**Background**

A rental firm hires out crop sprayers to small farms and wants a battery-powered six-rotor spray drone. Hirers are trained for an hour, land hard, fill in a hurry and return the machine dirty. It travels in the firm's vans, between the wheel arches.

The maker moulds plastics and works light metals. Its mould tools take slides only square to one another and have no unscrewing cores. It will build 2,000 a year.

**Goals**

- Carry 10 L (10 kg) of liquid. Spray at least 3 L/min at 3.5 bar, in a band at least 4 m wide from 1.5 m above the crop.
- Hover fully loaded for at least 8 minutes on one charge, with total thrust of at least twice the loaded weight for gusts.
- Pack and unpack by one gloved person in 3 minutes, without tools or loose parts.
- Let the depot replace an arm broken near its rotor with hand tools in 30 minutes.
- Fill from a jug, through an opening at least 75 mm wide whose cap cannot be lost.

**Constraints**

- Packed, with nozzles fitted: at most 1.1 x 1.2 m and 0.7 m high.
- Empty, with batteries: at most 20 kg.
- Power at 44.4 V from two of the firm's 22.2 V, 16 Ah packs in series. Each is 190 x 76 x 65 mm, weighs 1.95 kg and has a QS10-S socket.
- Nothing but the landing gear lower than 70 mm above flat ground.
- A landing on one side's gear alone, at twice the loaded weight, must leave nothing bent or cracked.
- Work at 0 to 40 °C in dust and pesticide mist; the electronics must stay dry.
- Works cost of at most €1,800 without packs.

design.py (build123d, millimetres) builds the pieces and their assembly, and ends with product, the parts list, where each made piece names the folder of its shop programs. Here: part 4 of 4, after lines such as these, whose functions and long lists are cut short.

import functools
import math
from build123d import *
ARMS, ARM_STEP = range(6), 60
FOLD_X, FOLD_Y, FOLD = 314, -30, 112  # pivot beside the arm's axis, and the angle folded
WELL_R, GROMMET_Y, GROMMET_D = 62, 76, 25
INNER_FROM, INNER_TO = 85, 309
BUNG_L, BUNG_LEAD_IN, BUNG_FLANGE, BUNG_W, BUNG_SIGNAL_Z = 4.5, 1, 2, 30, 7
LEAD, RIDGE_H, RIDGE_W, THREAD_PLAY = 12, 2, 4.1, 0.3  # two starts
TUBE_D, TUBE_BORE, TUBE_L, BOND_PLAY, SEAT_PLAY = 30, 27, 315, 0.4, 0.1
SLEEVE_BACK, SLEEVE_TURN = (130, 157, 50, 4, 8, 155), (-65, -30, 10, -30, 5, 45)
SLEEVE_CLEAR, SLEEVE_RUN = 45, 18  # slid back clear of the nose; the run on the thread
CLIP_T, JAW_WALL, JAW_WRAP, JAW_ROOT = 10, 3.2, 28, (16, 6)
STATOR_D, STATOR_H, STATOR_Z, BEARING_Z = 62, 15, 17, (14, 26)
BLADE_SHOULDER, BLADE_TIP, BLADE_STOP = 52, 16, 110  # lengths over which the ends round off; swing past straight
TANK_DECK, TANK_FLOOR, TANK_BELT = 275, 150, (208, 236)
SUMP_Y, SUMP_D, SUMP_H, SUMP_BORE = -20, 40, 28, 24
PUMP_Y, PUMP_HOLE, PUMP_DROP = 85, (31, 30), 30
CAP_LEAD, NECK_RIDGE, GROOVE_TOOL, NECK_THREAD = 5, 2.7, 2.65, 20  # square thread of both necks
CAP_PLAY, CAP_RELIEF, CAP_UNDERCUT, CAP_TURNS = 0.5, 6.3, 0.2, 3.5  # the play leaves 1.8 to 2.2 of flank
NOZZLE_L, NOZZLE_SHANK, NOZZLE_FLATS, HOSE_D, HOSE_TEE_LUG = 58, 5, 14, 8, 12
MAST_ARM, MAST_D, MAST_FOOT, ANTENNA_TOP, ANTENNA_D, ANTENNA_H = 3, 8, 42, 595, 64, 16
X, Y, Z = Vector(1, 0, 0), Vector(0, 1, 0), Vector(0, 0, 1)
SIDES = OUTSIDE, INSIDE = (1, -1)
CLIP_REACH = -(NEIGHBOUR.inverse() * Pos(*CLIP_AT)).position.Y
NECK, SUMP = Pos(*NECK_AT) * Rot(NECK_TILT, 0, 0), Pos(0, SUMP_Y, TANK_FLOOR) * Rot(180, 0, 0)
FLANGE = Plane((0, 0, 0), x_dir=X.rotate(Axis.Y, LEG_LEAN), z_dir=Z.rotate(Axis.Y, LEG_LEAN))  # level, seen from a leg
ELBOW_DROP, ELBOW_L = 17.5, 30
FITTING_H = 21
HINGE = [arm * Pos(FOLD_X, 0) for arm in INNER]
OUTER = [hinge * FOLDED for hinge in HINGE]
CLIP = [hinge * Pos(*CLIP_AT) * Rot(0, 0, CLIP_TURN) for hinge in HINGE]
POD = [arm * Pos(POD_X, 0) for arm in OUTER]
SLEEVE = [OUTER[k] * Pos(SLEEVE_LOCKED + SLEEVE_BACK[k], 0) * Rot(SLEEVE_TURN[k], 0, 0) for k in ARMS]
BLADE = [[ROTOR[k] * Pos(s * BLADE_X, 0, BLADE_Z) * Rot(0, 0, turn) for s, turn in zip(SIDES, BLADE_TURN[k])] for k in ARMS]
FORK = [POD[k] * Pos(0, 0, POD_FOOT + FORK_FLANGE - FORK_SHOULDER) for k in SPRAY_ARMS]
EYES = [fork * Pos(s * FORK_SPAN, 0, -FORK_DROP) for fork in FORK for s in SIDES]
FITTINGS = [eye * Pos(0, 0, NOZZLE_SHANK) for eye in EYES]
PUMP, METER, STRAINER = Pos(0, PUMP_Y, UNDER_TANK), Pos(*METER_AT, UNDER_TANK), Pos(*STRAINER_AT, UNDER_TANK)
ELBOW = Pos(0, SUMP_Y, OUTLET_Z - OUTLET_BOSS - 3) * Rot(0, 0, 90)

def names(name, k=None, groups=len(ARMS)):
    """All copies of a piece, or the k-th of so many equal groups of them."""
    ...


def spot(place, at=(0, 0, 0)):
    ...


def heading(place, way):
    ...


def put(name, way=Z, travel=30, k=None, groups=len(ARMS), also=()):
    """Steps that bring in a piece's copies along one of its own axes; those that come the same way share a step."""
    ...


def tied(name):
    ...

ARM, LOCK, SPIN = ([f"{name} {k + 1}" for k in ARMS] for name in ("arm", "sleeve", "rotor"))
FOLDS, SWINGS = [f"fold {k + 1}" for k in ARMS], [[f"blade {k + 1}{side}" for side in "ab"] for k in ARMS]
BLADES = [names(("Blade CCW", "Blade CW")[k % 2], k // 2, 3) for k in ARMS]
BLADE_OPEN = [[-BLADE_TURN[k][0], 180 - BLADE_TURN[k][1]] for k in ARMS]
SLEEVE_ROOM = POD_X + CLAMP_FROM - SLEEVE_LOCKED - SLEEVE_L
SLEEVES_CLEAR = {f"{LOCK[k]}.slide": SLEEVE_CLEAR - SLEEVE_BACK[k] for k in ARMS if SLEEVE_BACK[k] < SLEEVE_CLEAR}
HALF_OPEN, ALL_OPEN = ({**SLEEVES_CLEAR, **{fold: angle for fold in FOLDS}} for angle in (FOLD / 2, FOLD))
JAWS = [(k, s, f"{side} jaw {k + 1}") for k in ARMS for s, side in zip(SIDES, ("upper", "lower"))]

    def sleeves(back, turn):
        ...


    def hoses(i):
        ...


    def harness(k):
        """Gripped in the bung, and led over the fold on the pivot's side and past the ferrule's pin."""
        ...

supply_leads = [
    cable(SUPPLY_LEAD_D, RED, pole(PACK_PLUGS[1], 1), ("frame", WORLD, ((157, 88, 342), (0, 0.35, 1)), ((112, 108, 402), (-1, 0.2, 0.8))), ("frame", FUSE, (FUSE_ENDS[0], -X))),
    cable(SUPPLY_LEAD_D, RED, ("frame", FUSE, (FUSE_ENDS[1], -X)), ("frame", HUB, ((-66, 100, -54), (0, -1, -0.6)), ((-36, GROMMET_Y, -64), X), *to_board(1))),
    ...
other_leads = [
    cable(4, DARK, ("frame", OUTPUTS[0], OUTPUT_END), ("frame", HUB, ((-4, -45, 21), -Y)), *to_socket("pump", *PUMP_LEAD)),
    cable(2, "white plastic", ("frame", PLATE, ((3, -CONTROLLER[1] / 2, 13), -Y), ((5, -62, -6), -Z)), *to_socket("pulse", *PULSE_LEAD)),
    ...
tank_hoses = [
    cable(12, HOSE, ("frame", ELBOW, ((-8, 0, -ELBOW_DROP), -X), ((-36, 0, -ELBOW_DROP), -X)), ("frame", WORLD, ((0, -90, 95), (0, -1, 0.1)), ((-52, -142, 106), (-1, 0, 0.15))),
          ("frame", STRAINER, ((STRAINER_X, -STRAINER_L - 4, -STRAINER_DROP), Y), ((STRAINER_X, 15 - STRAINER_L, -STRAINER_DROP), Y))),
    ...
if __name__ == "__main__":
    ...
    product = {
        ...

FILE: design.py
        "joints": [
            *({"name": FOLDS[k], "type": "hinge", "on": "frame", "moves": ARM[k], "at": spot(HINGE[k], (0, FOLD_Y, 0)), "axis": [0, 0, 1], "range": [0, FOLD],
               "after": {name: value for name, value in HALF_OPEN.items() if name != FOLDS[k]}, "holds_by": [names("Arm clip")[k - 1], names("Outer tube")[k]]} for k in ARMS),
            # A sleeve slides and turns freely on its tube, but on an open arm its last 18 mm run on the nose's thread and over the O-ring, onto the cone; one turn-slide
            *({"name": LOCK[k], "type": "turn-slide", "on": ARM[k], "moves": LOCK[k], "at": spot(SLEEVE[k]), "axis": heading(OUTER[k], X),
               "range": [-SLEEVE_BACK[k], SLEEVE_ROOM - SLEEVE_BACK[k]], "after": {fold: FOLD / 2 for fold in FOLDS}} for k in ARMS),
            *({"name": SPIN[k], "type": "hinge", "on": ARM[k], "moves": SPIN[k], "at": spot(POD[k], (0, 0, STATOR_Z)), "axis": [0, 0, 1], "after": ALL_OPEN} for k in ARMS),
            *({"name": SWINGS[k][i], "type": "hinge", "on": SPIN[k], "moves": SWINGS[k][i], "at": spot(BLADE[k][i]), "axis": [0, 0, 1],
               "range": sorted([0, BLADE_OPEN[k][i] - s * BLADE_STOP]), "after": ALL_OPEN, "holds_by": [names("Blade shim", k)[i], BLADES[k][i]]} for k in ARMS for i, s in enumerate(SIDES)),
            {"name": "pump", "type": "hinge", "on": "frame", "moves": "pump rotor", "at": spot(PUMP, (0, 20, -PUMP_DROP)), "axis": [0, 1, 0]},
            {"name": "filler", "type": "screw", "on": "frame", "moves": "filler cap", "at": spot(NECK), "axis": heading(NECK, Z), "pitch": CAP_LEAD, "range": [0, 360 * CAP_TURNS],
             "comes_out": True, "holds_by": ["Cap seal-1", "Filler neck-1"]},
        ],
        "stops": [{"joint": FOLDS[k], "at": FOLD, "between": [f"Outer hinge-{k + 1}", f"Inner hinge-{k + 1}"]} for k in ARMS],
        "slings": [["Tether-1", "frame", "filler cap"]],
        "limbs": [{"name": jaw, "of": f"Arm clip-{k + 1}", "box": [[CLIP_REACH - JAW_ROOT[0] - 0.8, -CLIP_T, min(s * 8, s * 25)], [CLIP_REACH + TUBE_D, CLIP_T, max(s * 8, s * 25)]],
                   "at": spot(CLIP[k], (CLIP_REACH - JAW_ROOT[0] + 1, 0, s * 8)), "axis": heading(CLIP[k], -Y * s), "range": [0, 5.5]} for k, s, jaw in JAWS],
        "followers": [{"joint": jaw, "between": [jaw, f"Outer tube-{(k + 1) % 6 + 1}"], "toward": -1} for k, s, jaw in JAWS],
        # A rotor lifts 44 N at its rated torque and 117 N at its peak: 2.6 times the loaded weight in all
        "drives": [*({"joint": SPIN[k], "by": [f"Motor stator-{k + 1}", f"Motor rotor-{k + 1}"], "rated": 1.1, "peak": 3, "speed": 37200} for k in ARMS),
                   {"joint": "pump", "by": ["Pump-1", "Pump rotor-1"], "rated": 0.14, "peak": 0.3, "speed": 21000}],
        "tools": [{"on": "Tank-1", "at": [0, SUMP_Y, TANK_BELT[0]], "payload_kg": 10}],
        "carries": [{"on": ["Tank-1"], "newtons": 100}],
        "balances": True,
        # 44.4 V: two 6S packs in series (240 A, 480 A peak), a QS10 plug on each, 6 AWG silicone leads, 200 A fuse as the first part after the plus plug, power board.
        #   The drives take 78 A in loaded hover, 143 A at 1.5 g, and 330 A for the seconds of full thrust. Plugs and leads bear the fuse's 200 A for good and 400 A for 10 s,
        #   the board 330 A; the fuse carries 330 A for half a minute. The packs have the female contacts. Pulling either plug isolates; there is no stop button, and the motors stop on disarming.
        #   Six speed controllers, 13 A each in hover and 55 A peak: 60 A fuse on the board, XT60 and a two-core 12 AWG harness through each arm. The bung takes its pull;
        #   the fold draws out 47 mm, which lie in waves in the inner arm (room for 44) and the tube (90) when the arm is open.
        #   Pump, 2.5 A: 5 A fuse and XT30 on the board, then the sealed plug on the leg, which also parts the pulse and flow meter leads when the tank comes off.
        # 5 V, 3 A: power module, on a 2 A fuse and XT30, to flight controller, receiver, antenna and flow meter. 12 V, 2 A: power module to camera and lamps.
        # Signals: a pulse lead from the flight controller to each speed controller and the pump; flow meter and antenna leads back. No brakes or encoders.
        #   Video and the lamps' switching: one lead between camera and receiver. The receiver has a lead to the flight controller and a coax to each aerial under the hub.
        # Liquid: sump, cock, strainer, pump, flow meter, tee, a hose along each of two arms, tee, nozzles; four 02 tips give 3.4 L/min at 3.5 bar.
        # Leads of several cores are drawn as one cable each, and the signal plugs are left out
        "cables": [*(lead for k in ARMS for lead in harness(k)), *supply_leads, *other_leads, *tank_hoses, *hoses(0), *hoses(1)],
        "order": [
            {"put": ["Hub-1"]}, *put("Grommet"), *put("Supply grommet"), *put("Aerial", -Z), *put("Aerial nut"), *put("Camera bracket"), *put("Bracket bolt"), *put("Bracket nut", Z, 10), *put("Fuse holder"), *put("Fuse screw"),
            {"group": "board", "steps": [{"put": ["Power board-1"]}, *put("Arm fuse"), *put("Motor socket"), *put("Output socket")]}, {"put": ["@board"], "from": [0, 0, 1], "travel": 60}, *put("Board screw"),
            *put("Inner arm", Z, 60), *put("Arm bolt", k=0, groups=2), {"group": "top", "steps": [{"put": ["Hub top-1"]}, *put("Canopy insert")]}, {"put": ["@top"], "from": [0, 0, 1], "travel": 40},
            *put("Arm bolt", k=1, groups=2),
            *put("Leg socket", -FLANGE.z_dir), *put("Socket screw"), *put("Leg", -Z, 70), *put("Tank clamp", -Z, 240),
            *({"put": [rail], "from": [s, 0, 0], "travel": 40} for rail, s in zip(names("Rail"), SIDES)), *put("Cross bolt", Z, 40), *put("Cross nut"), *put("Pinch bolt"), *put("Pinch nut"),
            {"put": names("Skid"), "from": [0, 0, -1], "travel": 30}, *put("Skid tee", Y), *put("Tee screw"), *put("Tee bolt", Z, 40), *put("Tee nut"), *put("Skid foam", Z, 160), *put("Skid plug"),
            {"group": "tank", "steps": [
                {"put": ["Tank-1"]}, *put("Tank insert"),
                *put("Filler neck"), *put("Sump neck"), *put("Outlet seal", -Z), {**put("Outlet cap", -Z)[0], "lead": CAP_LEAD, "at": spot(SUMP)}, *put("Outlet elbow", -Z),
                *put("Pump", -Z, also=["Pump rotor"]), *put("Flow meter", -Z), *put("Strainer", -Z), *put("Pump washer"), *put("Pump screw"), *put("Hose tee", Y, k=2, groups=3), *put("Tank bolt", k=4, groups=5),
                *put("Pack tray"), *put("Tray screw"), *put("Pack pad"),
                {"group": "cap", "steps": [{"put": ["Filler cap-1"]}, *put("Cap seal", -Z), *put("Vent"), *put("Air valve", -Z)]},
                {"put": ["@cap"], "from": heading(NECK, Z), "travel": 40, "lead": CAP_LEAD, "at": spot(NECK)},
                {"put": ["Tether-1"], "in_place": "threaded"}]},  # its eye goes under the vent, and its ring over the neck's thread, before the cap is screwed on
            {"put": ["@tank"], "from": [0, -1, 0], "travel": 400}, *put("Tank washer"), {"put": names("Tank bolt")[:4], "from": [0, 0, -1], "travel": 30},
            *put("Root collar", X, 160), *put("Blanking screw"), *put("Mast foot"), *put("Foot screw"), *put("Inner hinge", X, 90), *put("Hinge screw"),
            *put("Arm clip", X, 40), *put("Clip bolt", Z, 70), *put("Clip nut"), *put("Outer hinge", X, 40), *put("Pivot bolt", Z, 70), *put("Pivot nut"),
            *put("Sleeve ring"), *put("Outer tube", Z, 340), *put("Tube pin", Z, 50), *put("Sleeve half", Y, 40), *put("Sleeve screw"),
            *put("Motor pod", X, 70, also=["Speed controller", "Navigation lamp", "Motor stator", "Motor rotor", "Bearing inner ring", "Bearing outer ring"]),
            *put("Locating screw"), *put("Pod clamp"), *put("Pod screw"),
            # Once the motor plugs are through the arms, each bung is slipped over its leads in the hub's well and pushed home
            *({"put": step["put"], "path": [[v * (INNER_FROM + BUNG_L - WELL_R + 0.5) for v in step["from"]], [0, 0, 60]]} for step in put("Arm bung", -X)),
            *({"put": step["put"], "path": [[v * 8 for v in step["from"]], [0, 0, 20], [v * -34 for v in step["from"]], [0, 0, 50]]} for step in put("Motor plug", X)),
            *put("Output plug", Z, 50), *put("Fork pad", -Z), *put("Nozzle fork", -Z),
            *({"put": names("Fork screw", i, 2), "path": [[0, 0, -30], [40 * v for v in heading(fork, Y)]]} for i, fork in enumerate(FORK)),
            *put("Nozzle body", -Z, also=["Nozzle cap"]), *put("Nozzle nut"), *put("Nozzle fitting", also=["Fitting collar"]),
            *put("Hose tee", Y, k=0, groups=3), *put("Hose tee", Y, k=1, groups=3), *put("Hose tee screw"), *tied("Arm tie"), *tied("Tube tie"), *tied("Leg tie"),
            *put("Controller plate"), *put("Plate screw"), *put("Flight controller"), *put("Power module"), *put("Receiver"),
            *put("Camera", -Y, 40, also=["Camera lamp"]), *put("Camera screw"), *put("Canopy gasket"), *put("Canopy", Z, 70), *put("Canopy screw"),
            *put("Prop hub"), *put("Prop screw"), *(step for k in range(0, 12, 2) for step in put("Blade shim", k=k, groups=12)),
            *({"put": [copy], "from": [0, 0, 1], "travel": 40} for k in ARMS for copy in BLADES[k][::-SIDES[k % 2]]),
            *(step for k in range(1, 12, 2) for step in put("Blade shim", k=k, groups=12)), *put("Prop cap"), *put("Prop cap screw"), *put("Mast"), *put("Antenna"), *put("Mast screw", Z, 50),
            *put("Pack", Y, 160, k=1, groups=2), *put("Pack divider", Z, 100), *put("Pack", Y, 100, k=0, groups=2), *tied("Pack strap"), *tied("Front strap"),
            *put("Pump socket", -Y), *tied("Plug tie"), *put("Pump plug", -Z, 12), *put("Supply plug", -Z, 18),
        ],
        "show": [
            {"move": SLEEVES_CLEAR, "seconds": 0.3},
            {"move": ALL_OPEN, "seconds": 1.5},
            {"move": {**sleeves(SLEEVE_RUN, 180), **{SWINGS[k][i]: BLADE_OPEN[k][i] for k in ARMS for i in range(2)}}, "seconds": 1},
            {"move": sleeves(0, 180 - SLEEVE_RUN / LEAD * 360), "seconds": 0.7},
            {"move": {**{SPIN[k]: 1440 * SIDES[k % 2] for k in ARMS}, "pump": 1440}, "seconds": 3, "steady": True},
        ],
        "spec": {"grams": 17000,
                 "volts": 44.4, "size": [None, None, ANTENNA_TOP],
                 "flows": [{"of": "water", "bar": 0, "in": spot(NECK, (20, 0, 10)), "out": spot(ELBOW, (2 - ELBOW_L, 0, -ELBOW_DROP)), "bore": 8},
                           {"of": "water", "bar": 3.5, "in": spot(FITTINGS[0], (0, 0, FITTING_H - 2)), "out": spot(EYES[0], (0, 0, -NOZZLE_L - 13)), "bore": 1}]},
    }
